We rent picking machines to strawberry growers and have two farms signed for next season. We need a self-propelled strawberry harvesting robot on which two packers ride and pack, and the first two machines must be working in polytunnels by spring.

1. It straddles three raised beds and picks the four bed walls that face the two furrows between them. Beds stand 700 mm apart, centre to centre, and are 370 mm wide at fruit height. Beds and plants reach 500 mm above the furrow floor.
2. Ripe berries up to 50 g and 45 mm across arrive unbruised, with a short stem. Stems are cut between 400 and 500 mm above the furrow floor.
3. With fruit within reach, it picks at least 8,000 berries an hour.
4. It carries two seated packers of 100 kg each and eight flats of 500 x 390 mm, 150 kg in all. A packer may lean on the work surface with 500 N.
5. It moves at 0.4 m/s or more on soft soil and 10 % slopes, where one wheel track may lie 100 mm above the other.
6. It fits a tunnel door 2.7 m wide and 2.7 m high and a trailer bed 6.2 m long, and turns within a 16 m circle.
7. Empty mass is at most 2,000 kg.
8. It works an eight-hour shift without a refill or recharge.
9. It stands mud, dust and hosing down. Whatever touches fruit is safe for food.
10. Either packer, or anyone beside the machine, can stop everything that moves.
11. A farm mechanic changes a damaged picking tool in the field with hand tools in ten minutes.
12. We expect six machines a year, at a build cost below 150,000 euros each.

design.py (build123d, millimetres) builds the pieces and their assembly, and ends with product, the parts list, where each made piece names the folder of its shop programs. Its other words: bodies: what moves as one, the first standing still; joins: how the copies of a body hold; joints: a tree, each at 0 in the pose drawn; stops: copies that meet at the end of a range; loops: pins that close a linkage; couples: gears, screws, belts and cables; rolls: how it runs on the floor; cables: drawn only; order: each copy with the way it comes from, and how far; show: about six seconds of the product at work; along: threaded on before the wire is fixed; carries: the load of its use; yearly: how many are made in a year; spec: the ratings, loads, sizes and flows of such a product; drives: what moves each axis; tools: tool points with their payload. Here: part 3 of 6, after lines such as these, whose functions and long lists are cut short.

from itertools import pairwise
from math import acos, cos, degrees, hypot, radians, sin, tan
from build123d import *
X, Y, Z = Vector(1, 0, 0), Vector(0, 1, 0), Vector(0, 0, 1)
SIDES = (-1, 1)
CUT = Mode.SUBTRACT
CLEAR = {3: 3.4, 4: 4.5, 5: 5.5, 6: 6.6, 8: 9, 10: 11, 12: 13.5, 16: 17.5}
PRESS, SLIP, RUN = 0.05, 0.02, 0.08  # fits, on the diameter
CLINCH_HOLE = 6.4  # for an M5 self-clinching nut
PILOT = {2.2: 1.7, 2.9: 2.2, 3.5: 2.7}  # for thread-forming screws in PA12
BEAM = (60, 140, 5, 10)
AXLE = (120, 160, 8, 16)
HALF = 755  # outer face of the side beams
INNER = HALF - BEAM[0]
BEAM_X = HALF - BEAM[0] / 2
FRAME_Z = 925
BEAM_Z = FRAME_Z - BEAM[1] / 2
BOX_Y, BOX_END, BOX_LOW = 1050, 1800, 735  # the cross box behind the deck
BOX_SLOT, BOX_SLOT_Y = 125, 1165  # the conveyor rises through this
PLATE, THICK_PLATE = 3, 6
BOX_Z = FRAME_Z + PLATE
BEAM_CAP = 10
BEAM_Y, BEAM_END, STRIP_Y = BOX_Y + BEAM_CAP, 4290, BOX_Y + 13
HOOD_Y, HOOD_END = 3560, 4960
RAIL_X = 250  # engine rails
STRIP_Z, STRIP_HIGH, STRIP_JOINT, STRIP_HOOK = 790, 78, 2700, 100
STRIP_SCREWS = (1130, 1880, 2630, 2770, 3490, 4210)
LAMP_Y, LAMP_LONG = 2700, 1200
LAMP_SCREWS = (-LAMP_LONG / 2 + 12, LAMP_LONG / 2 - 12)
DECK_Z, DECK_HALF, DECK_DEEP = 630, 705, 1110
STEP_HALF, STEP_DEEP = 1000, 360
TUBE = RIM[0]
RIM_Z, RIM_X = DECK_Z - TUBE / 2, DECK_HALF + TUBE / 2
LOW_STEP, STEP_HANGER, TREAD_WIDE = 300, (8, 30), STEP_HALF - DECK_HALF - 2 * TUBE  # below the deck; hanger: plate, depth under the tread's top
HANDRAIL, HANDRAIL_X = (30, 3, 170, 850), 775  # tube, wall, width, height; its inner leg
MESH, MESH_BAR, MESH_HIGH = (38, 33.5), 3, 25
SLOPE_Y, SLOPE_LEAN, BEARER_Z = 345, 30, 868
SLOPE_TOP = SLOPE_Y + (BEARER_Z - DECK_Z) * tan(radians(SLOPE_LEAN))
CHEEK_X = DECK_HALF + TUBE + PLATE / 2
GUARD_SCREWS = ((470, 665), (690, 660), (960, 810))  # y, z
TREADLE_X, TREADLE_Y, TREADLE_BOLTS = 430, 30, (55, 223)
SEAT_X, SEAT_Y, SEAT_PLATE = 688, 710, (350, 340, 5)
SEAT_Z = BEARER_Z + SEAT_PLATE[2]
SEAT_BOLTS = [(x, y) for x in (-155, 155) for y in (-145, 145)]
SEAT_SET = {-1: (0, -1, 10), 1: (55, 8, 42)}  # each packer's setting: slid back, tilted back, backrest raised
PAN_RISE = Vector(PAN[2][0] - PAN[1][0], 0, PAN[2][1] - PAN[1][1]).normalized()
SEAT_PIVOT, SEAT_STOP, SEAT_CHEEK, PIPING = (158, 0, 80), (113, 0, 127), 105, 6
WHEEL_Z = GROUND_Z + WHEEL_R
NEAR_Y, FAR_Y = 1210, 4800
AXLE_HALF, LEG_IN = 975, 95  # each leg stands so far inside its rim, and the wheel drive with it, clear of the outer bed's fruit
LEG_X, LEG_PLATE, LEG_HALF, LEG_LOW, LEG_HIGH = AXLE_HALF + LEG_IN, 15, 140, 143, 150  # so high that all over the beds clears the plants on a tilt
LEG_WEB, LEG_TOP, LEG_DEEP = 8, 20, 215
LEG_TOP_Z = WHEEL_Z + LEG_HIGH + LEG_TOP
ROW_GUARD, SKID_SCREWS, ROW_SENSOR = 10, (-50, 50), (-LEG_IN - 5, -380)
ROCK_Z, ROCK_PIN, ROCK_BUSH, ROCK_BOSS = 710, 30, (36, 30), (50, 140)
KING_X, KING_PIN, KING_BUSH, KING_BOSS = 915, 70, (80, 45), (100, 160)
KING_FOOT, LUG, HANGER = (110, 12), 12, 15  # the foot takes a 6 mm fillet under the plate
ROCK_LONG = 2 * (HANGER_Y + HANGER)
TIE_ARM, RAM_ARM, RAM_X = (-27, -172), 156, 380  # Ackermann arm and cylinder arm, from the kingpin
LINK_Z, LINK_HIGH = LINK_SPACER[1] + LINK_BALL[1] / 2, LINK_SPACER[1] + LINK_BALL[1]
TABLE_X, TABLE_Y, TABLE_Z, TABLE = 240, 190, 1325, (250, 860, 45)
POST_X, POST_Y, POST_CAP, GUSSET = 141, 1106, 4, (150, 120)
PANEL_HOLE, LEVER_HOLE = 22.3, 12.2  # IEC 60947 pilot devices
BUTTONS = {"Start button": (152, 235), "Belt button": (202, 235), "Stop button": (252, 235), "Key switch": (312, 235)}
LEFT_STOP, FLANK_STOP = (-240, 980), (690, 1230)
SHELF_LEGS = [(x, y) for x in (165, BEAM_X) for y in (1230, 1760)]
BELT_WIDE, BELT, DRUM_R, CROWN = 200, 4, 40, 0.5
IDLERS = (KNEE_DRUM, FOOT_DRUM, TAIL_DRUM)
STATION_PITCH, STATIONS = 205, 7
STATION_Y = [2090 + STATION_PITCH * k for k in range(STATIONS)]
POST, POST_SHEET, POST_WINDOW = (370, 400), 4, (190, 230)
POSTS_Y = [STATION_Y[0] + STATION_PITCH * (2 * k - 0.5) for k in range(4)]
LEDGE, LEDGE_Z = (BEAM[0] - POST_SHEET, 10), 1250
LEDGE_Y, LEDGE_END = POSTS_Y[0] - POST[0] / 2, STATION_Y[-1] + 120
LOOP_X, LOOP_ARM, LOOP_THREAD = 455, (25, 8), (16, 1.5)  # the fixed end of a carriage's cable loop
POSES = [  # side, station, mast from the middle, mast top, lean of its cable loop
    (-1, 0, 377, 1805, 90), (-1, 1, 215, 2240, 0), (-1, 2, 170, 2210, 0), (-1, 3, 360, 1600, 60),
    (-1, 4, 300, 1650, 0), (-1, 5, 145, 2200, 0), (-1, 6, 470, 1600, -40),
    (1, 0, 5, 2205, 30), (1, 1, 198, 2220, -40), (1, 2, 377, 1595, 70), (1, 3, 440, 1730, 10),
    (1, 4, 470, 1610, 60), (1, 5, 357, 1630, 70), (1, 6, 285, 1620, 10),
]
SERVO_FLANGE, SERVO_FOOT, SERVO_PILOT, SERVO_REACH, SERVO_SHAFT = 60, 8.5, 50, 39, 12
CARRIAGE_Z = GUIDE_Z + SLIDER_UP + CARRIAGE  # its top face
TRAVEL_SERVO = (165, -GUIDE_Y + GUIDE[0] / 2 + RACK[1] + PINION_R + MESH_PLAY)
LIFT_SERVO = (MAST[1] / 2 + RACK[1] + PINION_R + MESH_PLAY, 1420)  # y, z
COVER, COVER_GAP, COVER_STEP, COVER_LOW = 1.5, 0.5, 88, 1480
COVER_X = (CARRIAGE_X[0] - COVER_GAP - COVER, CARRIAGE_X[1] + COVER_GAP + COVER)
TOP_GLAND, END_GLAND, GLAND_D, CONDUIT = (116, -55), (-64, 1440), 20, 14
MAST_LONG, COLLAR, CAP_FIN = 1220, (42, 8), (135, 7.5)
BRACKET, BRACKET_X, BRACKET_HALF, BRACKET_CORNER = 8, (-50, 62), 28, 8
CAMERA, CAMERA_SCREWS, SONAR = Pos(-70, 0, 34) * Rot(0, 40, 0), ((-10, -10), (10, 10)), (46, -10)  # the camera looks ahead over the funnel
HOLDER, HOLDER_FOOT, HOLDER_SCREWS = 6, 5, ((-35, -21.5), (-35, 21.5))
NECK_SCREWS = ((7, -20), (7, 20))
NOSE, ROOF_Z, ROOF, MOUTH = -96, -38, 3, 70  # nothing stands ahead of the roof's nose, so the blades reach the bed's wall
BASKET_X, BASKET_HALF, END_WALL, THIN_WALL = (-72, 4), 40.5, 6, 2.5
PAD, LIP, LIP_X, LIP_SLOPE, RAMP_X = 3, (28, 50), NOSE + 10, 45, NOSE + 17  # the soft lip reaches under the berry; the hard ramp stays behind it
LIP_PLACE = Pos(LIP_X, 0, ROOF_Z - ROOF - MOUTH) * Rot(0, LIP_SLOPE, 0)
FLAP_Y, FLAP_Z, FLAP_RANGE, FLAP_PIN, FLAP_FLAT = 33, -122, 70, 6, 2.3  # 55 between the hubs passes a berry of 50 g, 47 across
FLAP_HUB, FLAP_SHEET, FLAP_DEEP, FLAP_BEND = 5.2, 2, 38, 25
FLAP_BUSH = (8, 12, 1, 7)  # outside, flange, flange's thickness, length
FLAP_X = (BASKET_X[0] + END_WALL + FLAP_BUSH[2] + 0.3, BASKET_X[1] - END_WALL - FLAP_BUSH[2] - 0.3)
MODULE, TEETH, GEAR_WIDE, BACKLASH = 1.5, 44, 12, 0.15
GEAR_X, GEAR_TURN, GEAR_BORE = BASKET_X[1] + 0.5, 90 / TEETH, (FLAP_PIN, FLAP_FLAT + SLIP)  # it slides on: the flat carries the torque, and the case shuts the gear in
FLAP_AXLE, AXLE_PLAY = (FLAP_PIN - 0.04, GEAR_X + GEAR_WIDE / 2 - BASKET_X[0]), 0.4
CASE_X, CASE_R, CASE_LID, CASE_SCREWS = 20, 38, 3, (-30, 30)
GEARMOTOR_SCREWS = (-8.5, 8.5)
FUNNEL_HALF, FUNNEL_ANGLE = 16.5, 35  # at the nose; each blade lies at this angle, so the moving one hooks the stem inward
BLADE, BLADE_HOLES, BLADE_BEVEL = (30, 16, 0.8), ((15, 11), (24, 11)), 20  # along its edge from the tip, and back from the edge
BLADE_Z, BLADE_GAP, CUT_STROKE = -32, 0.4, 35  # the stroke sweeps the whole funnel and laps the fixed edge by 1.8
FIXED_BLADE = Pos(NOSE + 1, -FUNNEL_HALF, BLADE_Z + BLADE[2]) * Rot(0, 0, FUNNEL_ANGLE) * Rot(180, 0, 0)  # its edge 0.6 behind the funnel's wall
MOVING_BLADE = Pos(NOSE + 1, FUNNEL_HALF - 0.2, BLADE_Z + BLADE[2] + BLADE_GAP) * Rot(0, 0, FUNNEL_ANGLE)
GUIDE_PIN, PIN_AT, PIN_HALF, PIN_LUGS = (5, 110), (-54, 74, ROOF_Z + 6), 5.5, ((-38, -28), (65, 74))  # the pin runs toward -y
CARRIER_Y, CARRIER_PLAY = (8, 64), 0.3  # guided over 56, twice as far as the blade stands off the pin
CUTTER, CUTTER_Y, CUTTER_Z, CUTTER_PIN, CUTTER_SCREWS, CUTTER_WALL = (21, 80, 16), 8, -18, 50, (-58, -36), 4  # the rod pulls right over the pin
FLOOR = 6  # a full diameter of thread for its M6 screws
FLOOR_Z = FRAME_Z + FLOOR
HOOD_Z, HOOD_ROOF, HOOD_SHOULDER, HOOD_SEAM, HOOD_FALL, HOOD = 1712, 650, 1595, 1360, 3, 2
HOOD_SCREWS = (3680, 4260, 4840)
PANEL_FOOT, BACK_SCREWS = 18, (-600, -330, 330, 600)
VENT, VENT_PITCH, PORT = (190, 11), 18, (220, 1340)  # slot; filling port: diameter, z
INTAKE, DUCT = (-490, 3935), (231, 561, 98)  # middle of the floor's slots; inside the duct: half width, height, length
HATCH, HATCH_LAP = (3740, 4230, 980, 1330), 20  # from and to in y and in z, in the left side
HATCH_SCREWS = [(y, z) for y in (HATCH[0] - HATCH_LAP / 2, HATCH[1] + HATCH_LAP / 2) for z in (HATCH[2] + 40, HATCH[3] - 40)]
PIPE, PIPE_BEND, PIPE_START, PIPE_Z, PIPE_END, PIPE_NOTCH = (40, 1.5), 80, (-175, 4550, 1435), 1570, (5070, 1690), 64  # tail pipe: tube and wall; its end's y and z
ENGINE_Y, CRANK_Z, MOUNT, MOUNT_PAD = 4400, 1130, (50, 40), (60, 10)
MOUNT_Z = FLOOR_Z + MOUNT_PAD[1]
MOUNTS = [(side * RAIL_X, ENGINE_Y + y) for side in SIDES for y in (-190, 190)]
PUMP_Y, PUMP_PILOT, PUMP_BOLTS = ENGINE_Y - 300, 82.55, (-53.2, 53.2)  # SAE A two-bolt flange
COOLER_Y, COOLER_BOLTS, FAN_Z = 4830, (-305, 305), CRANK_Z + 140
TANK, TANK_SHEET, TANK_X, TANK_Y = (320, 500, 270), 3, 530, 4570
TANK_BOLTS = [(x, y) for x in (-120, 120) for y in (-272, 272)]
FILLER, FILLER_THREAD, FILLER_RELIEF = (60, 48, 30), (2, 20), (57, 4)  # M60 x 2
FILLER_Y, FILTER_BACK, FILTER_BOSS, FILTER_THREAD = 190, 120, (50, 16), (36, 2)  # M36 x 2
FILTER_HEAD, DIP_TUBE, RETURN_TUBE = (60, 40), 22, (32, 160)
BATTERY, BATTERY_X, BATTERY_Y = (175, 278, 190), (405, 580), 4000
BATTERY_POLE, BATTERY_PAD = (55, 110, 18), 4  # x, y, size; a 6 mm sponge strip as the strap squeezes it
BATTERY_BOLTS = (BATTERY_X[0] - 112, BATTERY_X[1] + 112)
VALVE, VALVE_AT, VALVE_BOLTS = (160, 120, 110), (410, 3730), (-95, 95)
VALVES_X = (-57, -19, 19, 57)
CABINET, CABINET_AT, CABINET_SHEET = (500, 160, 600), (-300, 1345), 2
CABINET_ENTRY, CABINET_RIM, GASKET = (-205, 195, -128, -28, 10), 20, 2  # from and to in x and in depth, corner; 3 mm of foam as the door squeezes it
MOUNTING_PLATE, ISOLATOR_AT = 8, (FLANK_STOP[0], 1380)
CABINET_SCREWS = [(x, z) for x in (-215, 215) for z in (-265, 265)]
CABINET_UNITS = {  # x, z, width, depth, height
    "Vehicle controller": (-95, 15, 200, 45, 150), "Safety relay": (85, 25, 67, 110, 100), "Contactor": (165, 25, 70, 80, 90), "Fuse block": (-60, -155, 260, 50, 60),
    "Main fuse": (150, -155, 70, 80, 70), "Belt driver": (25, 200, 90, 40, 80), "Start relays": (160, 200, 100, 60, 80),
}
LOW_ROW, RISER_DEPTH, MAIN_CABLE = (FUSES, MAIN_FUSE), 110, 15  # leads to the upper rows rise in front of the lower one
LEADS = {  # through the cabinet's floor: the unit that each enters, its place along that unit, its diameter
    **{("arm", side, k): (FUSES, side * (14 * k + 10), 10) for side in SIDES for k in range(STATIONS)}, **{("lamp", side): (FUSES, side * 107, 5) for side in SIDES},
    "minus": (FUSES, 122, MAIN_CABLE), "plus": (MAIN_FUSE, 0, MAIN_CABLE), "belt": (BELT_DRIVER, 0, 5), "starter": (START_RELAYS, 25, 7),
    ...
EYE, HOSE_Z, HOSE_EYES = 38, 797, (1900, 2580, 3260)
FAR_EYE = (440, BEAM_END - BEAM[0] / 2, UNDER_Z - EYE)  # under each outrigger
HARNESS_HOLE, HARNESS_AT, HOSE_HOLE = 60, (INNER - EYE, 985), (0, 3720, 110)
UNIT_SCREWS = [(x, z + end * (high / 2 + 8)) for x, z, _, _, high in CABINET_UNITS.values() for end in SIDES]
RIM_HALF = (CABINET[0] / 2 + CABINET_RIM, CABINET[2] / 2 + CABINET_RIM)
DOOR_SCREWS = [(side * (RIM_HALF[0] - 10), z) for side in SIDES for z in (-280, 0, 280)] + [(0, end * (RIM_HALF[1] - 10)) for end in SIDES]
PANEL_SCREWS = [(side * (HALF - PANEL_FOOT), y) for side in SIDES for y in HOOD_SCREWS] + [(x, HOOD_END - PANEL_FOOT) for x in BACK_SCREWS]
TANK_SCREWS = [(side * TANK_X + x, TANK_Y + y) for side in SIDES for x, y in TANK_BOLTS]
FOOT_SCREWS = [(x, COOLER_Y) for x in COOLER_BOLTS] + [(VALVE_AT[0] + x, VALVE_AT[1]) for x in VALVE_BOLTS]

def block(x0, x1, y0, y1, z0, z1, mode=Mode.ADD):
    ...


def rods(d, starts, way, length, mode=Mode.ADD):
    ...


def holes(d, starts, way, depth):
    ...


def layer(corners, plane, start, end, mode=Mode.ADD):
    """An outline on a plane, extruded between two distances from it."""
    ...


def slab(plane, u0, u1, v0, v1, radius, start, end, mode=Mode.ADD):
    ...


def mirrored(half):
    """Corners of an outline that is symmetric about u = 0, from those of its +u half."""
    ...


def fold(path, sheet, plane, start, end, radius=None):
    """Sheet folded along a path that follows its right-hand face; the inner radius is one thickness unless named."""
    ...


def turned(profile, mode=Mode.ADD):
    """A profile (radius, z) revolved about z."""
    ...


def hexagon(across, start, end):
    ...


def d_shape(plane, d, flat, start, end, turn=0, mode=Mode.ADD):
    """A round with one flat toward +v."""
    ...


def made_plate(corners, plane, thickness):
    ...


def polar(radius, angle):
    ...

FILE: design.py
def make_camera_holder():
    face = Plane(CAMERA)
    slope = [tuple(face.from_local_coords((u, 0, w)))[::2] for u, w in ((26, -HOLDER), (-18, -HOLDER), (-18, 0), (48, 0))]
    heel = BRACKET_X[0] + 2
    with BuildPart() as holder:
        layer([*slope, (slope[-1][0], 0), (heel, 0)], Plane.XZ, -17, 17)
        slab(Plane.XY, heel, -22, 1 - BRACKET_HALF, BRACKET_HALF - 1, 6, 0, HOLDER_FOOT)
        holes(16.4, [face.origin], -face.z_dir, HOLDER)
        holes(CLEAR[3], [face.from_local_coords((x, y, 0)) for x, y in CAMERA_SCREWS], -face.z_dir, HOLDER)
        holes(CLEAR[4], [(x, y, 0) for x, y in HOLDER_SCREWS], Z, HOLDER_FOOT)
    return holder.part


def make_camera():
    with BuildPart() as camera:
        slab(Plane.XY, -14.5, 14.5, -14.5, 14.5, 2, 0, 32)
        rods(15.8, [(0, 0, 0)], -Z, 11)
        rods(9, [(0, 0, 32)], Z, 8)
        holes(3, [(x, y, 0) for x, y in CAMERA_SCREWS], Z, 7)
    return camera.part


def make_ground_sensor():
    """M12 x 1 barrel."""
    with BuildPart() as sensor:
        turned([(0, -42), (6, -42), (6, 16), (4.5, 16), (4.5, 28), (0, 28)])
    return sensor.part


def blade_points(blade, points):
    """Points on a blade's flat face, as the head sees them from above."""
    return [tuple((blade * Pos(u, v, 0)).position)[:2] for u, v in points]


def make_basket():
    """Neck, roof with its funnel, open-fronted cup with its ramp, and gear case in one."""
    (front, back), (pin_x, pin_y, pin_z), (edge, wide, _) = BASKET_X, PIN_AT, BLADE
    half, under, sill = BASKET_HALF, ROOF_Z - ROOF, FLAP_Z + 8
    wall_x, wall_y = pin_x + CUTTER[0] / 2, CUTTER_SCREWS[0] - 8
    end_wall = mirrored([(half, sill), (half, FLAP_Z - FLAP_DEEP - 1, FLAP_BEND + 4)])
    ramp_z = lambda x: LIP_PLACE.position.Z - (x - LIP_X) * tan(radians(LIP_SLOPE)) - PAD / cos(radians(LIP_SLOPE))
    spread = tan(radians(FUNNEL_ANGLE))
    with BuildPart() as basket:
        slab(Plane.YZ, -half, half, FLAP_Z + 6, ROOF_Z, 2, front, back)
        layer(end_wall, Plane.YZ, front, front + END_WALL)
        layer(end_wall, Plane.YZ, back - END_WALL, back)
        block(front + END_WALL, back - END_WALL, THIN_WALL - half, half - THIN_WALL, FLAP_Z, under, CUT)
        block(back - END_WALL + THIN_WALL, back, -half, half, FLAP_Z + CASE_R, ROOF_Z, CUT)  # the neck's posts stiffen this wall
        slab(Plane.YZ, 5.5 - half, half - 5.5, sill, under, 6, front, front + END_WALL, CUT)
        layer([(front, sill), (RAMP_X, sill), (RAMP_X, FLAP_Z - 8, 12), (front, FLAP_Z - 32)], Plane.XZ, -LIP[1] / 2, LIP[1] / 2)  # slides up the bed's wall
        layer([(x, ramp_z(x)) for x in (LIP_X, front + END_WALL + 1)] + [(front + END_WALL + 1, sill + 8), (LIP_X, sill + 8)], Plane.XZ, -LIP[1] / 2, LIP[1] / 2, CUT)

        layer([(NOSE, -half, 8), (pin_x - 8, -half), (pin_x - 8, wall_y, 4), (wall_x + CUTTER_WALL, wall_y), (wall_x + CUTTER_WALL, pin_y, 4), (pin_x - 8, pin_y), (NOSE, half, 8)],
              Plane.XY, under, ROOF_Z)
        layer(blade_points(FIXED_BLADE, [(0, -1), (edge, -1), (edge, wide), (wide * spread, wide)]), Plane.XY, ROOF_Z, BLADE_Z)
        layer([(NOSE - 1, -FUNNEL_HALF - spread), (NOSE + FUNNEL_HALF / spread, 0, 1.5), (NOSE - 1, FUNNEL_HALF + spread)], Plane.XY, under, BLADE_Z, CUT)
        holes(PILOT[2.2], [(x, y, BLADE_Z) for x, y in blade_points(FIXED_BLADE, BLADE_HOLES)], -Z, 7)
        for start, end in PIN_LUGS:
            block(pin_x - PIN_HALF, pin_x + PIN_HALF, start, end, ROOF_Z - 1, pin_z + PIN_HALF)
        holes(GUIDE_PIN[0], [PIN_AT], -Y, pin_y - PIN_LUGS[0][0])
        block(wall_x, wall_x + CUTTER_WALL, wall_y, CUTTER_SCREWS[1] + 8, ROOF_Z - 1, CUTTER_Z + CUTTER[2] / 2)
        holes(CLEAR[3], [(wall_x, y, CUTTER_Z) for y in CUTTER_SCREWS], X, CUTTER_WALL)

        slab(Plane.YZ, -FLAP_Y - CASE_R, FLAP_Y + CASE_R, FLAP_Z - CASE_R, FLAP_Z + CASE_R, CASE_R - 0.5, back - THIN_WALL, CASE_X)
        for x, y in NECK_SCREWS:
            slab(Plane.XY, back - END_WALL, x + 6, y - 5, y + 5, 2, FLAP_Z + CASE_R - 3, -BRACKET)
        holes(MODULE * (TEETH + 2) + 2, [(back, side * FLAP_Y, FLAP_Z) for side in SIDES], X, CASE_X - back)
        rods(FLAP_BUSH[1], [(front, side * FLAP_Y, FLAP_Z) for side in SIDES], -X, 3)  # shut the axles in
        holes(FLAP_BUSH[0], [(back, side * FLAP_Y, FLAP_Z) for side in SIDES], -X, back - front + AXLE_PLAY)
        holes(PILOT[2.9], [(CASE_X, 0, FLAP_Z + z) for z in CASE_SCREWS], -X, 12)
        holes(PILOT[3.5], [(x, y, -BRACKET) for x, y in NECK_SCREWS], -Z, 14)
    return basket.part


def make_lip():
    """Soft rubber: it scoops the berry off the bed's wall, and the cut berry rolls down it into the cup."""
    long, wide = LIP
    with BuildPart() as lip:
        slab(Plane.XY, 0, long, 0.5 - wide / 2, wide / 2 - 0.5, 3, -PAD, 0)
    return lip.part


def make_gear_lid():
    """Its pads keep the gears on their axles, and its peg the idle axle in its bushes."""
    room = CASE_X - GEAR_X - GEAR_WIDE - 0.5
    with BuildPart() as lid:
        slab(Plane.YZ, -FLAP_Y - CASE_R, FLAP_Y + CASE_R, -CASE_R, CASE_R, CASE_R - 0.5, 0, CASE_LID)
        rods(5, [(0, side * FLAP_Y + y, 0) for side in SIDES for y in (-9, 9)], -X, room)
        rods(3.6, [(0, -FLAP_Y, 0)], -X, room + GEAR_WIDE / 2)
        holes(10.4, [(0, FLAP_Y, 0)], X, CASE_LID)
        holes(CLEAR[3], [(0, FLAP_Y, z) for z in GEARMOTOR_SCREWS] + [(0, 0, z) for z in CASE_SCREWS], X, CASE_LID)
    return lid.part


def make_flap():
    """Half of the basket's floor; it hangs from its axle and reaches toward -y."""
    half, back = (FLAP_X[1] - FLAP_X[0]) / 2, FLAP_HUB - 0.2
    with BuildPart() as flap:
        fold([(0.4 - FLAP_Y, -FLAP_DEEP), (back, -FLAP_DEEP), (back, 0)], FLAP_SHEET, Plane.YZ, -half, half, FLAP_BEND)
        rods(2 * FLAP_HUB, [(-half, 0, 0)], X, 2 * half)
        d_shape(Plane.YZ, FLAP_PIN + 0.3, FLAP_FLAT + 0.15, -half, half, mode=CUT)
    return flap.part


def make_flap_pad():
    """Soft rubber lining that the berry lies on."""
    half, back, floor = (FLAP_X[1] - FLAP_X[0]) / 2, FLAP_HUB - 0.2 - FLAP_SHEET, FLAP_SHEET - FLAP_DEEP
    with BuildPart() as pad:
        fold([(0.4 - FLAP_Y, floor), (back, floor), (back, -FLAP_HUB - 1)], PAD, Plane.YZ, -half, half, FLAP_BEND - PAD)
    return pad.part


def make_flap_axle():
    """Along z; one flat drives flap and gear."""
    r, long = FLAP_AXLE[0] / 2, FLAP_AXLE[1]
    with BuildPart() as axle:
        turned([(0, 0), (r - 0.4, 0), (r, 0.4), (r, long - 0.4), (r - 0.4, long), (0, long)])
        block(-r, r, FLAP_FLAT, r, 0, long, CUT)
    return axle.part


def make_flap_bush():
    outside, flange, thick, long = FLAP_BUSH
    bore, seat = FLAP_PIN / 2 + 0.02, (outside + PRESS) / 2
    with BuildPart() as bush:
        turned([(bore, thick - long), (seat - 0.3, thick - long), (seat, thick - long + 0.5), (seat, 0), (flange / 2, 0), (flange / 2, thick), (bore, thick)])
    return bush.part


def make_flap_gear():
    pitch_r = MODULE * TEETH / 2
    base, root, tip = pitch_r * cos(radians(20)), pitch_r - 1.25 * MODULE, pitch_r + MODULE

    def flank(radius):
        """Half the tooth's angle at that radius."""
        pressure = acos(min(base / radius, 1))
        return 90 / TEETH + degrees(tan(radians(20)) - radians(20) - tan(pressure) + pressure - BACKLASH / (2 * pitch_r))

    with BuildPart() as gear:
        with BuildSketch():
            with BuildLine():
                for k in range(TEETH):
                    mid, step = 360 / TEETH * k, 360 / TEETH
                    up, down = ([polar(r, mid + way * flank(r)) for r in (root, pitch_r, tip)] for way in SIDES)
                    ThreePointArc(*up)
                    Line(up[-1], down[-1])
                    ThreePointArc(*down[::-1])
                    Line(down[0], polar(root, mid + step - flank(root)))
            make_face()
        extrude(amount=GEAR_WIDE)
        d_shape(Plane.XY, *GEAR_BORE, 0, GEAR_WIDE, -GEAR_TURN, CUT)
    return gear.part


def make_gearmotor():
    with BuildPart() as motor:
        turned([(0, -2.5), (5, -2.5), (5, 0), (12.5, 0), (12.5, 24), (12, 24), (12, 54), (12.5, 54), (12.5, 66, 2), (0, 66)])
        holes(FLAP_PIN, [(0, 0, -2.5)], Z, 10)
        holes(3, [(0, y, 0) for y in GEARMOTOR_SCREWS], Z, 5)
    return motor.part


def make_gearmotor_shaft():
    end = GEAR_X + GEAR_WIDE / 2 + 0.5 - CASE_X - CASE_LID
    with BuildPart() as shaft:
        rods(FLAP_PIN - 0.04, [(0, 0, end)], Z, 7.3 - end)
        block(-3, 3, FLAP_FLAT, 3, end, -3, CUT)
    return shaft.part


def make_blade():
    """Its edge runs along x from the tip, on the flat underside; the front end is swept back to lie level with the nose."""
    edge, wide, thick = BLADE
    with BuildPart() as blade:
        layer([(0, 0), (wide, 0), (wide, thick), (thick / tan(radians(BLADE_BEVEL)), thick)], Plane.YZ, 0, edge)
        layer([(0, 0), (wide * tan(radians(FUNNEL_ANGLE)), wide), (0, wide)], Plane.XY, 0, thick, CUT)
        holes(2.5, [(x, y, 0) for x, y in BLADE_HOLES], Z, thick)
    return blade.part


def make_blade_carrier():
    """Slides on the guide pin, just clear of the basket's roof; its arm passes behind the fixed blade's end."""
    (x, _, z), (near, far), (edge, wide, _) = PIN_AT, CARRIER_Y, BLADE
    low, seat = ROOF_Z + CARRIER_PLAY, MOVING_BLADE.position.Z
    arm = blade_points(MOVING_BLADE, [(edge, wide), (12, wide), (5, 6), (edge + 3, 6), (edge + 3, -wide)])
    with BuildPart() as carrier:
        layer([*arm, (x, arm[-1][1]), (x, far), (x - PIN_HALF, far)], Plane.XY, low, seat)
        block(x - PIN_HALF, x + PIN_HALF, near, far, low, z + PIN_HALF)
        block(x - 4, x + 4, CUTTER_PIN - 4, CUTTER_PIN + 4, z, CUTTER_Z - 1.5)
        holes(PILOT[2.2], [(u, v, seat) for u, v in blade_points(MOVING_BLADE, BLADE_HOLES)], -Z, seat - low)
        holes(PILOT[2.2], [(x, CUTTER_PIN, CUTTER_Z - 1.5)], -Z, 8)
        holes(GUIDE_PIN[0] + 0.1, [(x, far, z)], -Y, far - near)
    return carrier.part


def make_guide_pin():
    """Its outer end is knurled, and bites in the basket's lug."""
    r, long = GUIDE_PIN[0] / 2, GUIDE_PIN[1]
    with BuildPart() as pin:
        turned([(0, -long), (r - 0.3, -long), (r, 0.3 - long), (r, -5), (r + PRESS / 2, -5), (r + PRESS / 2, 0), (0, 0)])
    return pin.part


def make_cutter_drive():
    """About its rod's axis."""
    wide, long, high = CUTTER
    with BuildPart() as drive:
        slab(Plane.XZ, -wide / 2, wide / 2, -high / 2, high / 2, 2, -CUTTER_Y, long - CUTTER_Y)
        block(-3.05, 3.05, CUTTER_Y - 15 - CUT_STROKE, CUTTER_Y, -1.55, 1.55, CUT)
        holes(3, [(wide / 2, y, 0) for y in CUTTER_SCREWS], -X, 6)
    return drive.part


def make_cutter_rod():
    with BuildPart() as rod:
        block(-3, 3, CUTTER_Y - 15, CUTTER_PIN + 4, -1.5, 1.5)
        holes(2.4, [(0, CUTTER_PIN, -1.5)], Z, 3)
    return rod.part


# ================================================================ Hood


def make_engine_floor():
    def through(d, places):
        holes(d, [(x, y - HOOD_Y, 0) for x, y in places], Z, FLOOR)

    with BuildPart() as floor:
        block(-HALF, HALF, 0, HOOD_END - HOOD_Y, 0, FLOOR)
        through(CLEAR[8], MOUNTS)
        through(CLEAR[6], [(x, BATTERY_Y) for x in BATTERY_BOLTS])
        through(HOSE_HOLE[2], [HOSE_HOLE[:2]])
        through(6, PANEL_SCREWS + TANK_SCREWS + FOOT_SCREWS)
        with BuildSketch():  # the fan draws its air in here, past the cabinet
            with Locations((INTAKE[0], INTAKE[1] - HOOD_Y)), GridLocations(VENT[0] + 10, VENT_PITCH, 2, 31):
                SlotOverall(*VENT)
        extrude(amount=FLOOR, mode=CUT)
    return floor.part


def make_mount_pad():
    half, thick = MOUNT_PAD[0] / 2, MOUNT_PAD[1]
    with BuildPart() as pad:
        slab(Plane.XY, -half, half, -half, half, 6, 0, thick)
        holes(8, [(0, 0, 0)], Z, thick)
    return pad.part


def make_bulkhead():
    cabinet_x, cabinet_z = CABINET_AT
    with BuildPart() as bulkhead:
        layer(mirrored([(HALF - 4, FLOOR_Z), (HALF - 4, HOOD_SHOULDER - 40, 10), (HOOD_ROOF - 35, HOOD_Z - 4, 10)]), Plane.XZ, -PLATE, 0)
        holes(HARNESS_HOLE, [(side * HARNESS_AT[0], 0, HARNESS_AT[1]) for side in SIDES], Y, PLATE)
        holes(PANEL_HOLE, [(side * FLANK_STOP[0], 0, FLANK_STOP[1]) for side in SIDES] + [(ISOLATOR_AT[0], 0, ISOLATOR_AT[1])], Y, PLATE)
        holes(CLEAR[6], [(cabinet_x + x, 0, cabinet_z + z) for x, z in CABINET_SCREWS], Y, PLATE)
    return bulkhead.part


def make_grommet(hole, wall):
    r = hole / 2
    bore = r - min(4, hole / 5)
    with BuildPart() as grommet:
        turned([(bore, -2), (r + 2, -2), (r + 2, 0), (r, 0), (r, wall), (r + 2, wall), (r + 2, wall + 2), (bore, wall + 2)])
    return grommet.part


def make_port_cover():
    """A blind grommet that pulls out by hand."""
    r = PORT[0] / 2
    with BuildPart() as cover:
        turned([(r - 5, -2), (r + 2, -2), (r + 2, 0), (r, 0), (r, HOOD), (r + 6, HOOD), (r + 6, HOOD + 3), (0, HOOD + 3), (0, HOOD), (r - 5, HOOD)])
    return cover.part


def make_hood_side():
    half, middle = (HOOD_END - HOOD_Y) / 2 - 4, (HOOD_Y + HOOD_END) / 2
    with BuildPart() as side:
        fold([(-PANEL_FOOT - 12, 0), (0, 0), (0, HOOD_SEAM + 30 - FLOOR_Z)], HOOD, Plane.XZ, -half, half)
        holes(CLEAR[6], [(-PANEL_FOOT, y - middle, 0) for y in HOOD_SCREWS], Z, HOOD)
        holes(CLINCH_HOLE, [(0, y - middle, HOOD_SEAM + 15 - FLOOR_Z) for y in HOOD_SCREWS], -X, HOOD)
    return side.part


def make_hatch_side():
    """The left side: its opening reaches the fuses, the dipstick and the filters."""
    (near, far, low, top), middle = HATCH, (HOOD_Y + HOOD_END) / 2
    with BuildPart() as side:
        add(make_hood_side())
        slab(Plane.YZ, middle - far, middle - near, low - FLOOR_Z, top - FLOOR_Z, 20, -HOOD, 0, CUT)
        holes(CLINCH_HOLE, [(0, middle - y, z - FLOOR_Z) for y, z in HATCH_SCREWS], -X, HOOD)
    return side.part


def make_hatch():
    near, far, low, top = HATCH
    with BuildPart() as hatch:
        slab(Plane.YZ, near - HATCH_LAP, far + HATCH_LAP, low - HATCH_LAP, top + HATCH_LAP, HATCH_LAP, 0, HOOD)
        holes(CLEAR[5], [(0, y, z) for y, z in HATCH_SCREWS], X, HOOD)
    return hatch.part

def make_hood_top():
    """Lifts off after six screws. Built level from its front edge; on the vehicle it falls toward the far end."""
    long, fall = HOOD_END - HOOD_Y + 20, radians(HOOD_FALL)
    skirt = HOOD_SEAM - HOOD_Z
    with BuildPart() as top:
        fold(mirrored([(HALF + HOOD, skirt - 5), (HALF + HOOD, HOOD_SHOULDER - HOOD_Z), (HOOD_ROOF, 0)]), HOOD, Plane.XZ, -long, 0, 6)
        hem = skirt / cos(fall)
        layer([(-1, hem), (long + 1, hem + long * tan(fall)), (long + 1, skirt - 10), (-1, skirt - 10)], Plane.YZ, -HALF - 5, HALF + 5, CUT)
        screws = [Vector(0, y - HOOD_Y, skirt + 15).rotate(Axis.X, HOOD_FALL) for y in HOOD_SCREWS]
        holes(CLEAR[5], [screw - X * (HALF + HOOD) for screw in screws], X, 2 * (HALF + HOOD))
    return top.part


def make_hood_back():
    """The cooler's air leaves by its slots; it has a filling port over each tank and a notch for the tail pipe."""
    drop = (HOOD_END - HOOD_Y) * tan(radians(HOOD_FALL)) + 5 + FLOOR_Z
    x = HALF - 4
    with BuildPart() as back:
        fold([(-PANEL_FOOT - 12, 0), (0, 0), (0, 60)], HOOD, Plane.YZ, 32 - x, x - 32)
        layer(mirrored([(x, 14), (x, HOOD_SHOULDER - drop, 10), (HOOD_ROOF - 2, HOOD_Z - drop, 10)]), Plane.XZ, 0, HOOD)
        with BuildSketch(Plane.XZ):
            with Locations((0, 300)), GridLocations(VENT[0] + 10, VENT_PITCH, 2, 28):
                SlotOverall(*VENT)
            with Locations(*[(side * TANK_X, PORT[1] - FLOOR_Z) for side in SIDES]):
                Circle(PORT[0] / 2)
            with Locations((PIPE_START[0], PIPE_Z - FLOOR_Z + 50)):
                SlotCenterToCenter(100, PIPE_NOTCH, rotation=90)
        extrude(amount=HOOD, mode=CUT)
        holes(CLEAR[6], [(u, -PANEL_FOOT, 0) for u in BACK_SCREWS], Z, HOOD)
    return back.part


def make_duct():
    """Two such halves lap the cooler, so that all its hot air leaves by the hood's back."""
    half, high, long = DUCT
    with BuildPart() as duct:
        fold([(0, high), (half, high), (half, 5)], HOOD, Plane.XZ, -long / 2, long / 2)
    return duct.part


def make_tail_pipe():
    """From the silencer over the cooler, and up into the open."""
    (d, wall), (_, y, z), (end_y, end_z) = PIPE, PIPE_START, PIPE_END
    with BuildPart() as pipe:
        with BuildLine(Plane.YZ):
            FilletPolyline((0, 0), (0, PIPE_Z - z), (end_y - y, PIPE_Z - z), (end_y - y, end_z - z), radius=PIPE_BEND)
        with BuildSketch():
            Circle(d / 2)
            Circle(d / 2 - wall, mode=CUT)
        sweep()
    return pipe.part


def make_pipe_clamp():
    r = PIPE[0] / 2
    with BuildPart() as clamp:
        turned([(r, -25), (r + 1, -25), (r + 1, 25), (r, 25)])
        rods(12, [(-r - 6.5, -18, z) for z in (-13, 13)], Y, 36)
    return clamp.part


# ================================================================ Power unit and cabinet


def make_engine():
    """Three-cylinder diesel about its crankshaft, flywheel toward -y."""
    foot = MOUNT_Z + MOUNT[1] - CRANK_Z
    with BuildPart() as engine:
        slab(Plane.XY, -105, 105, -170, 190, 25, -170, -70)
        layer(mirrored([(125, -75), (125, 60, 30), (90, 110, 30), (90, 270)]), Plane.XZ, -215, 215)
        slab(Plane.XZ, -80, 80, 250, 345, 30, -195, 195)
        rods(330, [(0, -215, 0)], -Y, ENGINE_Y - PUMP_Y - 215)
        rods(130, [(0, 215, 0)], Y, 30)  # crank pulley
        rods(60, [(0, 215, FAN_Z - CRANK_Z)], Y, 90)
        rods(320, [(0, 290, FAN_Z - CRANK_Z)], Y, 35)  # pusher fan
        rods(135, [(175, 70, 150)], Y, 170)  # alternator
        block(80, 150, 150, 190, 110, 150)
        rods(85, [(150, -215, 20)], Y, 180)  # starter
        rods(150, [(30, -160, 410)], Y, 290)  # air cleaner
        rods(140, [(PIPE_START[0], -150, 200)], Y, 340)  # silencer
        block(-120, -80, -110, 110, 180, 230)
        rods(PIPE[0], [Vector(PIPE_START) - Vector(0, ENGINE_Y, CRANK_Z)], -Z, 45)
        for x, y in MOUNTS:
            side, y = (1 if x > 0 else -1), y - ENGINE_Y
            layer([(side * u, v) for u, v in ((110, -30), (110, -70), (205, foot), (RAIL_X + 30, foot), (RAIL_X + 30, foot + 10), (220, foot + 10))], Plane.XZ, -y - 25, -y + 25)
            holes(CLEAR[8], [(x, y, foot)], Z, 10)
        holes(PUMP_PILOT, [(0, PUMP_Y - ENGINE_Y, 0)], Y, 8)
        holes(10, [(x, PUMP_Y - ENGINE_Y, 0) for x in PUMP_BOLTS], Y, 24)
    return engine.part


def make_engine_mount():
    d, high = MOUNT
    with BuildPart() as mount:
        turned([(0, -12), (4, -12), (4, 0), (d / 2, 0), (d / 2, 3), (d / 2 - 4, high / 2, 20), (d / 2, high - 3), (d / 2, high), (0, high)])
        holes(8, [(0, 0, high)], -Z, 14)
    return mount.part


def make_pump():
    with BuildPart() as pump:
        rods(PUMP_PILOT - 0.05, [(0, 0, 0)], Y, 6)
        slab(Plane.XZ, -66, 66, -48, 48, 22, 0, 12)
        slab(Plane.XZ, -40, 40, -55, 55, 20, 12, 50)
        slab(Plane.XZ, -42, 42, -70, 85, 15, 50, 190)
        rods(70, [(0, -190, 0)], -Y, 50)  # charge pump
        slab(Plane.XZ, -35, 35, -42, 42, 20, 240, 310)  # steering pump
        rods(36, [(-60, -110, 105)], X, 120)  # swash plate control
        block(-25, 25, -135, -85, 80, 105)
        holes(CLEAR[10], [(x, 0, 0) for x in PUMP_BOLTS], -Y, 12)
    return pump.part


def make_cooler():
    with BuildPart() as cooler:
        block(-325, 325, -30, 30, 0, 4)
        slab(Plane.XZ, -230, 230, 2, 560, 12, -45, 45)
        block(-205, 205, 38, 45, 60, 500, CUT)
        rods(350, [(0, -45, FAN_Z - FLOOR_Z)], -Y, 85)  # shroud
        holes(344, [(0, -130, FAN_Z - FLOOR_Z)], Y, 105)
        rods(45, [(150, 0, 560)], Z, 20)
        holes(CLEAR[6], [(x, 0, 0) for x in COOLER_BOLTS], Z, 4)
    return cooler.part


def make_tank_shell():
    wide, long, high = TANK
    with BuildPart() as shell:
        fold([(wide / 2, 0), (wide / 2, high), (-wide / 2, high), (-wide / 2, 0)], TANK_SHEET, Plane.XZ, -long / 2, long / 2)
        holes(FILLER[1], [(0, FILLER_Y, high)], -Z, TANK_SHEET)
        holes(FILTER_THREAD[0] + 4, [(0, -FILTER_BACK, high)], -Z, TANK_SHEET)
    return shell.part


def make_tank_end():
    x, high = TANK[0] / 2 - 1, TANK[2] - 1
    return made_plate(mirrored([(x, 0), (x, high, 5)]), Plane.XZ, TANK_SHEET)


def make_tank_floor():
    x, y = TANK[0] / 2 + 6, TANK_BOLTS[1][1] + 14
    with BuildPart() as floor:
        slab(Plane.XY, -x, x, -y, y, 8, 0, TANK_SHEET)
        holes(CLEAR[6], [(u, v, 0) for u, v in TANK_BOLTS], Z, TANK_SHEET)
    return floor.part


def make_filler_neck():
    (outside, bore, high), (neck, relief) = FILLER, FILLER_RELIEF
    r, end = outside / 2, high - FILLER_THREAD[1]
    with BuildPart() as filler:
        turned([(bore / 2, 0), (r, 0), (r, end - relief), (neck / 2, end - relief), (neck / 2, end), (r, end), (r, high - 1.5), (r - 1.5, high), (bore / 2, high)])
    return filler.part


def make_filter_boss():
    bore, r, high = FILTER_THREAD[0] / 2, FILTER_BOSS[0] / 2, FILTER_BOSS[1]
    with BuildPart() as boss:
        turned([(bore, 0), (r, 0), (r, high - 1), (r - 1, high), (bore, high)])
    return boss.part


def make_filler_cap():
    """z = 0 is its gasket's face."""
    r = FILLER[0] / 2
    with BuildPart() as cap:
        turned([(0, 0), (r, 0), (r, -18), (r + 6, -18), (r + 6, 12, 5), (0, 12)])
    return cap.part


def make_tank_filter():
    """Filter head on a threaded stem: it draws through the dip tube, and the return runs down round that to below the level."""
    r, high = FILTER_HEAD[0] / 2, FILTER_HEAD[1]
    with BuildPart() as head:
        turned([(0, 0), (r, 0), (r, high), (42, high + 6), (42, high + 110, 10), (0, high + 110)])
        for d, long in ((FILTER_THREAD[0], FILTER_BOSS[1]), RETURN_TUBE, (DIP_TUBE, TANK[2] - 25)):
            rods(d, [(0, 0, 0)], -Z, long)
    return head.part


def make_battery():
    (wide, long, high), (x, y, pole) = BATTERY, BATTERY_POLE
    with BuildPart() as battery:
        slab(Plane.XY, -wide / 2, wide / 2, -long / 2, long / 2, 6, 0, high)
        rods(pole, [(x, side * y, high) for side in SIDES], Z, pole)
    return battery.part


def make_pole_fuse():
    with BuildPart() as fuse:
        slab(Plane.XY, -15, 15, -55, 15, 4, 0, 22)
        holes(BATTERY_POLE[2], [(0, 0, 0)], Z, BATTERY_POLE[2] + 1)
    return fuse.part


def make_battery_pad():
    with BuildPart() as pad:
        block(BATTERY_X[0] - 80, BATTERY_X[1] + 80, -20, 20, 0, BATTERY_PAD)
    return pad.part


def make_battery_tray():
    (a, b), x, y = BATTERY_BOLTS, BATTERY[0] / 2 + 0.2, BATTERY[1] / 2 + 0.2
    with BuildPart() as frame:
        slab(Plane.XY, a - 14, b + 14, -y - 16, y + 16, 10, 0, THICK_PLATE)
        slab(Plane.XY, BATTERY_X[0] - x, BATTERY_X[1] + x, -y, y, 4, 0, THICK_PLATE, CUT)
        holes(6, [(u, 0, 0) for u in BATTERY_BOLTS], Z, THICK_PLATE)
    return frame.part


def make_battery_strap():
    (a, b), high = BATTERY_BOLTS, BATTERY[2] + BATTERY_PAD - THICK_PLATE
    left, right = BATTERY_X[0] - BATTERY[0] / 2 - 3, BATTERY_X[1] + BATTERY[0] / 2 + 3
    with BuildPart() as strap:
        fold([(a - 12, 0), (left, 0), (left, high), (right, high), (right, 0), (b + 12, 0)], HOOD, Plane.XZ, -20, 20)
        holes(CLEAR[6], [(x, 0, 0) for x in BATTERY_BOLTS], Z, HOOD)
    return strap.part


def make_valve_block():
    wide, deep, high = VALVE
    with BuildPart() as valves:
        block(-wide / 2 - 28, wide / 2 + 28, -25, 25, 0, 4)
        block(-wide / 2, wide / 2, -deep / 2, deep / 2, 0, high)
        rods(36, [(x, 0, high) for x in VALVES_X], Z, 65)
        holes(CLEAR[6], [(x, 0, 0) for x in VALVE_BOLTS], Z, 4)
    return valves.part


def make_cabinet():
    """Back and sides, lying face down along y; ends and rim are welded on tight all round. It hangs on the bulkhead, in the incoming air."""
    wide, deep, high = CABINET
    with BuildPart() as cabinet:
        fold([(wide / 2, -deep), (wide / 2, 0), (-wide / 2, 0), (-wide / 2, -deep)], CABINET_SHEET, Plane.XZ, -high / 2, high / 2)
        holes(CLEAR[6], [(x, z, 0) for x, z in CABINET_SCREWS], -Z, CABINET_SHEET)
    return cabinet.part


def make_cabinet_roof():
    x = CABINET[0] / 2 - CABINET_SHEET
    return made_plate(mirrored([(x, -CABINET[1]), (x, -CABINET_SHEET, CABINET_SHEET)]), Plane.XZ, CABINET_SHEET)


def make_cabinet_floor():
    with BuildPart() as floor:
        add(make_cabinet_roof())
        slab(Plane.XZ, *CABINET_ENTRY, -CABINET_SHEET, CABINET_SHEET, CUT)
    return floor.part


def door_plate(thick, opening=False, screws=CLEAR[5]):
    """The outline that rim, gasket and door share."""
    (x, y), inside = RIM_HALF, CABINET_RIM + CABINET_SHEET
    with BuildPart() as plate:
        slab(Plane.XY, -x, x, -y, y, 10, -thick, 0)
        holes(screws, [(u, v, 0) for u, v in DOOR_SCREWS], -Z, thick)
        if opening:
            slab(Plane.XY, inside - x, x - inside, inside - y, y - inside, 3, -thick, 0, CUT)
    return plate.part


def make_cabinet_rim():
    return door_plate(PLATE, True, CLINCH_HOLE)


def make_door_gasket():
    return door_plate(GASKET, True)


def make_cabinet_door():
    return door_plate(CABINET_SHEET)


def lead_place(lead):
    """Where a lead passes the cabinet's floor: along it, and from its back."""
    unit, along, _ = LEADS[lead]
    x, _, _, deep, _ = CABINET_UNITS[unit]
    return x + along, CABINET_SHEET + MOUNTING_PLATE + deep - 2 if unit in LOW_ROW else RISER_DEPTH


def make_cable_seal():
    """Glued over the entry in the cabinet's floor; it grips each lead."""
    with BuildPart() as seal:
        slab(Plane.XZ, *[size + way * 10 for size, way in zip(CABINET_ENTRY, (-1, 1, -1, 1, 1))], -PLATE, 0)
        for lead, (_, _, d) in LEADS.items():
            x, depth = lead_place(lead)
            holes(d, [(x, 0, -depth)], Y, PLATE)
    return seal.part


def make_mounting_plate():
    """Carries the cabinet's units, and leads their 50 W of heat to the bulkhead."""
    x, y = CABINET[0] / 2 - 10, CABINET[2] / 2 - 8
    with BuildPart() as plate:
        slab(Plane.XY, -x, x, -y, y, 6, -MOUNTING_PLATE, 0)
        holes(CLEAR[6], [(u, v, 0) for u, v in CABINET_SCREWS], -Z, MOUNTING_PLATE)
        holes(4, [(u, v, 0) for u, v in UNIT_SCREWS], -Z, MOUNTING_PLATE)
    return plate.part


def make_isolator():
    """On an M22 neck; z = 0 is the bulkhead's back."""
    with BuildPart() as isolator:
        turned([(0, -45), (28, -45, 5), (28, 0), (11, 0), (11, 12), (9, 14), (0, 14)])
        slab(Plane.XY, -4, 4, -9, 9, 2, 14, 38)  # key
        rods(10, [(side * 14, 0, -45) for side in SIDES], -Z, 20)
    return isolator.part


def make_cabinet_unit(name):
    _, _, wide, deep, high = CABINET_UNITS[name]
    with BuildPart() as unit:
        block(-wide / 2, wide / 2, -high / 2 - 14, high / 2 + 14, -4, 0)
        slab(Plane.XY, -wide / 2, wide / 2, -high / 2, high / 2, 4, -deep, 0)
        holes(CLEAR[4], [(0, end * (high / 2 + 8), 0) for end in SIDES], -Z, 4)
    return unit.part


# ================================================================ Standard parts: a screw's head stands on z = 0


def make_cap_screw(d, long):
    head = {3: 5.5, 4: 7, 5: 8.5, 6: 10, 8: 13, 10: 16, 12: 18, 16: 24}[d]
    with BuildPart() as screw:
        turned([(0, -long), (d / 2, -long), (d / 2, 0), (head / 2, 0), (head / 2, d), (0, d)])
        with BuildSketch(Plane.XY.offset(d)):
            RegularPolygon(0.4 * d, 6, major_radius=False)
        extrude(amount=-0.55 * d, mode=CUT)
    return screw.part


def make_button_screw(d, long):
    head, high = {3: 5.7, 4: 7.6, 5: 9.5, 6: 10.5, 8: 14}[d], 0.55 * d
    with BuildPart() as screw:
        turned([(0, -long), (d / 2, -long), (d / 2, 0), (head / 2, 0), (head / 2, 0.3 * high), (0.42 * d, high), (0, high)])
        with BuildSketch(Plane.XY.offset(high)):
            RegularPolygon(0.3 * d, 6, major_radius=False)
        extrude(amount=-0.6 * high, mode=CUT)
    return screw.part


def make_set_screw(d, long):
    with BuildPart() as screw:
        turned([(0, -long), (0.38 * d, -long), (d / 2, 0.12 * d - long), (d / 2, 0), (0, 0)])
        with BuildSketch():
            RegularPolygon(0.25 * d, 6, major_radius=False)
        extrude(amount=-0.6 * d, mode=CUT)
    return screw.part


def make_hex_bolt(d, long):
    across, high = {8: (13, 5.3), 16: (24, 10)}[d]
    with BuildPart() as bolt:
        rods(d, [(0, 0, 0)], -Z, long)
        hexagon(across, 0, high)
    return bolt.part


def make_lock_nut(d):
    across, high, total = {6: (10, 5.2, 7), 20: (30, 18, 24)}[d]
    with BuildPart() as nut:
        hexagon(across, 0, high)
        turned([(0, high), (0.47 * across, high), (0.4 * across, total), (0, total)])
        holes(d, [(0, 0, 0)], Z, total)
    return nut.part


def make_clinch_nut():
    """M5, for sheet of 1 mm and over."""
    with BuildPart() as nut:
        turned([(2.5, -0.9), (CLINCH_HOLE / 2, -0.9), (CLINCH_HOLE / 2, 0), (4.35, 0), (4.35, 2), (2.5, 2)])
    return nut.part


def make_tapping_screw(d, long):
    with BuildPart() as screw:
        turned([(0, -long), (0.1 * d, -long), (d / 2, 0.8 * d - long), (d / 2, 0), (0.95 * d, 0), (0.95 * d, 0.45 * d), (0.6 * d, 0.83 * d), (0, 0.83 * d)])
    return screw.part


def make_nut(d, across, high):
    with BuildPart() as nut:
        hexagon(across, 0, high)
        holes(d, [(0, 0, 0)], Z, high)
    return nut.part


def make_ring(bore, outside, wide):
    with BuildPart() as ring:
        turned([(bore / 2, 0), (outside / 2, 0), (outside / 2, wide), (bore / 2, wide)])
    return ring.part


# ================================================================ Where every copy stands


def at(x, y, z, way=Z, across=None):
    """A place whose own z points along way."""
    return Plane((x, y, z), x_dir=across, z_dir=way).location


def turn(side):
    """The left side is the right one turned about z ..."""
    return Rot(0, 0, 180 if side < 0 else 0)


def roll(side):
    """... or, for tubes and flat plates, rolled over about y."""
    return Rot(0, 180 if side < 0 else 0, 0)


def on(frames, *places):
    return [frame * place for frame in frames for place in places]


def both(x, y, z, handed=None):
    return [Pos(side * x, y, z) * handed(side) if handed else Pos(side * x, y, z) for side in SIDES]


def flanks(x, points, outward=1):
    """Places on both sides at points (y, z), their own z across the vehicle."""
    return [at(side * x, y, z, X * side * outward) for side in SIDES for y, z in points]


def rows(x, ys, z, handed=None):
    return [both(x, y, z, handed)[k] for k in (0, 1) for y in ys]


STATION_FRAMES = [Pos(0, STATION_Y[k], 0) * turn(side) for side, k, *_ in POSES]
CARRIAGES = [frame * Pos(x, 0, 0) for frame, (_, _, x, _, _) in zip(STATION_FRAMES, POSES)]
MASTS = [frame * Pos(0, 0, top - MAST_LONG) for frame, (_, _, _, top, _) in zip(CARRIAGES, POSES)]
HEADS = [mast * turn(-(station % 2)) for mast, (_, station, *_) in zip(MASTS, POSES)]
PLATES = on(CARRIAGES, Pos(0, 0, CARRIAGE_Z))
TRAVEL_SERVOS = on(PLATES, Pos(*TRAVEL_SERVO, 0))
LIFT_SERVOS = on(CARRIAGES, at(SERVO_REACH, *LIFT_SERVO, X, Y))
GLANDS = on(CARRIAGES, at(*TOP_GLAND, COVER_LOW), at(COVER_X[1], *END_GLAND, X))
GEARMOTORS = on(HEADS, at(CASE_X + CASE_LID, FLAP_Y, FLAP_Z, X, Y))
FLAPS = on(HEADS, *[Pos(sum(FLAP_X) / 2, side * FLAP_Y, FLAP_Z) * turn(side) for side in SIDES])
LEGS = [*both(LEG_X, NEAR_Y, WHEEL_Z, turn), *both(LEG_X, FAR_Y, WHEEL_Z, turn)]
SKID_Z = WHEEL_Z - LEG_LOW
ROW_SENSORS = [*both(LEG_X + ROW_SENSOR[0], NEAR_Y + ROW_SENSOR[1], SKID_Z, turn), *both(LEG_X + ROW_SENSOR[0], FAR_Y - ROW_SENSOR[1], SKID_Z, turn)]
KINGPINS = both(KING_X, FAR_Y, LEG_TOP_Z)
TIE_PINS = both(KING_X + TIE_ARM[0], FAR_Y + TIE_ARM[1], LEG_TOP_Z)
RAM_Y, RAM_Z, RAM_LUG_Z = FAR_Y + RAM_ARM, LEG_TOP_Z + LINK_Z, LEG_TOP_Z + 2 * LINK_Z
ROD_ENDS = both(KING_X + TIE_ARM[0], FAR_Y + TIE_ARM[1], RAM_Z, turn)
LINK_PINS = [*TIE_PINS, Pos(KING_X, RAM_Y, LEG_TOP_Z), at(RAM_X, RAM_Y, RAM_LUG_Z, -Z)]
LINK_BOLTS = [*on(LINK_PINS[:3], at(0, 0, LINK_HIGH - LEG_TOP, -Z)), LINK_PINS[3]]  # all go in from below, so that no thread hangs over the plants
SEATS = both(SEAT_X, SEAT_Y, SEAT_Z, turn)
SEAT_BASES = [seat * Pos(SEAT_SET[side][0], 0, 0) for seat, side in zip(SEATS, SIDES)]
SEAT_TOPS = [base * Pos(SEAT_PIVOT) * Rot(0, SEAT_SET[side][1], 0) * Pos(-Vector(SEAT_PIVOT)) for base, side in zip(SEAT_BASES, SIDES)]
TREADLE = Pos(TREADLE_X, TREADLE_Y, DECK_Z)
MUSHROOMS = [Pos(*LEFT_STOP, TABLE_Z), *[at(side * FLANK_STOP[0], HOOD_Y, FLANK_STOP[1], -Y) for side in SIDES]]
GAS_SENSORS = both(POST_X, POST_Y, TABLE_Z, turn)
PANEL_BUTTONS = {name: [Pos(x, y, TABLE_Z)] for name, (x, y) in BUTTONS.items()}
BEARING_SEATS = [at(side * (BELT_WIDE / 2 - 13), y, z, X * side) for y, z in IDLERS for side in SIDES]
TANKS = both(TANK_X, TANK_Y, FLOOR_Z + TANK_SHEET)
CABINET_BACK = at(CABINET_AT[0], HOOD_Y + PLATE, CABINET_AT[1], -Y, X)
UNIT_FACE = CABINET_BACK * Pos(0, 0, -CABINET_SHEET - MOUNTING_PLATE)
CABINET_FRONT = CABINET_BACK * Pos(0, 0, -CABINET[1])
EYES = [*rows(HARNESS_AT[0], [y + POST[0] / 2 - PLATE for y in POSTS_Y[:-1]], HARNESS_AT[1], roll), *rows(HARNESS_AT[0], HOSE_EYES, HOSE_Z, roll),
        *on(both(*FAR_EYE), Rot(0, -90, 0))]
LOOP_Y = -STATION_PITCH / 2

PLACES = {
    # Frame
    "Side beam": both(BEAM_X, BEAM_Y, BEAM_Z, roll),
    "Beam cap": rows(BEAM_X, (BEAM_Y - BEAM_CAP / 2, BEAM_END + BEAM_CAP / 2), BEAM_Z),
    "Cross member": [Pos(-INNER, HOOD_Y + BEAM[0] / 2, BEAM_Z)],
    "Engine rail": both(RAIL_X, HOOD_Y + BEAM[0], BEAM_Z),
    "Outrigger": both(RAIL_X + BEAM[0] / 2, BEAM_END - BEAM[0] / 2, BEAM_Z, turn),
    "Pivot member": [Pos(BEAM[0] / 2 - RAIL_X, FAR_Y + end * (ROCK_LONG + BEAM[0]) / 2, BEAM_Z) for end in SIDES],
    "Pivot hanger": [Pos(0, FAR_Y + end * (ROCK_LONG - HANGER) / 2, ROCK_Z) for end in SIDES],
    "Axle tube": [Pos(-AXLE_HALF, NEAR_Y, LEG_TOP_Z + AXLE[1] / 2)],
    "Axle cap": both(AXLE_HALF + LEG_WEB / 2, NEAR_Y, LEG_TOP_Z),
    "Cross box": [Pos(0, BOX_Y, BOX_Z)],
    "Box rib": both(BOX_SLOT + 10, SHELF_LEGS[1][1], FRAME_Z - TUBE / 2, roll),
    "Cable eye": EYES,
    "Kick plate": [Pos(0, DECK_DEEP, DECK_Z)],
    "Bay post": rows(HALF, POSTS_Y, FRAME_Z, turn),
    "Left ledge": [Pos(-INNER - LEDGE[0] / 2, LEDGE_Y, LEDGE_Z - LEDGE[1] / 2)],
    "Right ledge": [Pos(INNER + LEDGE[0] / 2, LEDGE_Y, LEDGE_Z - LEDGE[1] / 2)],
    "Loop arm": on(STATION_FRAMES, Pos(LOOP_X, LOOP_Y, LEDGE_Z)),
    "Near strip": both(HALF + HOOD / 2, STRIP_Y, STRIP_Z),
    "Far strip": both(HALF + HOOD / 2, STRIP_JOINT, STRIP_Z),
    "Strip screw": flanks(HALF + HOOD, [(y, BEAM_Z) for y in STRIP_SCREWS]),
    "Bay lamp": both(INNER, LAMP_Y, BEAM_Z, lambda side: turn(-side)),
    "Lamp screw": flanks(INNER - 4, [(LAMP_Y + y, BEAM_Z) for y in LAMP_SCREWS], -1),
    # Deck and seats
    "Front rim": [Pos(0, TUBE / 2, RIM_Z)],
    "Step side": both(STEP_HALF - TUBE / 2, STEP_DEEP / 2, RIM_Z, roll),
    "Step back": both(DECK_HALF + TUBE, STEP_DEEP - TUBE / 2, RIM_Z, roll),
    "Deck rail": both(RIM_X, TUBE, RIM_Z),
    "Back rim": [Pos(-DECK_HALF, DECK_DEEP + PLATE + TUBE / 2, RIM_Z)],
    "Deck hanger": both(RIM_X, DECK_DEEP - TUBE / 2, DECK_Z),
    "Slope": on(both(RIM_X, SLOPE_Y, DECK_Z), Rot(-SLOPE_LEAN, 0, 0) * Pos(0, TUBE / 2, 0)),
    "Seat bearer": both(RIM_X, SLOPE_TOP, BEARER_Z - TUBE / 2),
    "Cheek": both(CHEEK_X, 0, 0),
    "Wheel guard": both(CHEEK_X + (PLATE + HOOD) / 2, 0, 0),
    "Guard nut": flanks(CHEEK_X - PLATE / 2, GUARD_SCREWS, -1),
    "Guard screw": flanks(CHEEK_X + PLATE / 2 + HOOD, GUARD_SCREWS),
    "Deck grating": [Pos(0, (DECK_DEEP + TUBE) / 2, DECK_Z)],
    "Step grating": both((STEP_HALF + DECK_HALF) / 2, STEP_DEEP / 2, DECK_Z),
    "Step hanger": rows(STEP_HALF - TUBE, [STEP_DEEP / 2 + end * ((STEP_DEEP + STEP_HANGER[0]) / 2 - TUBE) for end in SIDES], DECK_Z - LOW_STEP, turn),
    "Tread grating": both(STEP_HALF - TUBE + TREAD_WIDE / 2, STEP_DEEP / 2, DECK_Z - LOW_STEP),
    "Handrail": both(HANDRAIL_X, STEP_DEEP - TUBE / 2, DECK_Z, turn),
    "Seat plate": both(SEAT_X, SEAT_Y, BEARER_Z),
    "Seat rails": SEATS,
    "Seat lever": SEATS,
    "Seat base": SEAT_BASES,
    "Seat rod": SEAT_BASES,
    "Seat stud": on(SEAT_BASES, *[at(x, side * SEAT_CHEEK, z, Y * side) for side in SIDES for x, _, z in (SEAT_PIVOT, SEAT_STOP)]),
    "Seat column": SEAT_TOPS,
    "Seat knob": on(SEAT_TOPS, Pos(234, 0, 416)),
    "Seat cushion": SEAT_TOPS,
    "Seat back": [top * Pos(PAN_RISE * SEAT_SET[side][2]) for top, side in zip(SEAT_TOPS, SIDES)],
    "Seat bolt": on(SEATS, *[at(x, y, -SEAT_PLATE[2], -Z) for x, y in SEAT_BOLTS]),
    "Treadle base": [TREADLE],
    "Treadle": [TREADLE],
    "Treadle clamp": [TREADLE * Pos(0, 0, -MESH_HIGH)],
    "Treadle bolt": [TREADLE * at(0, y, -MESH_HIGH - THICK_PLATE, -Z) for y in TREADLE_BOLTS],
    "Foot switch": [Pos(55, DECK_DEEP - 70, DECK_Z)],
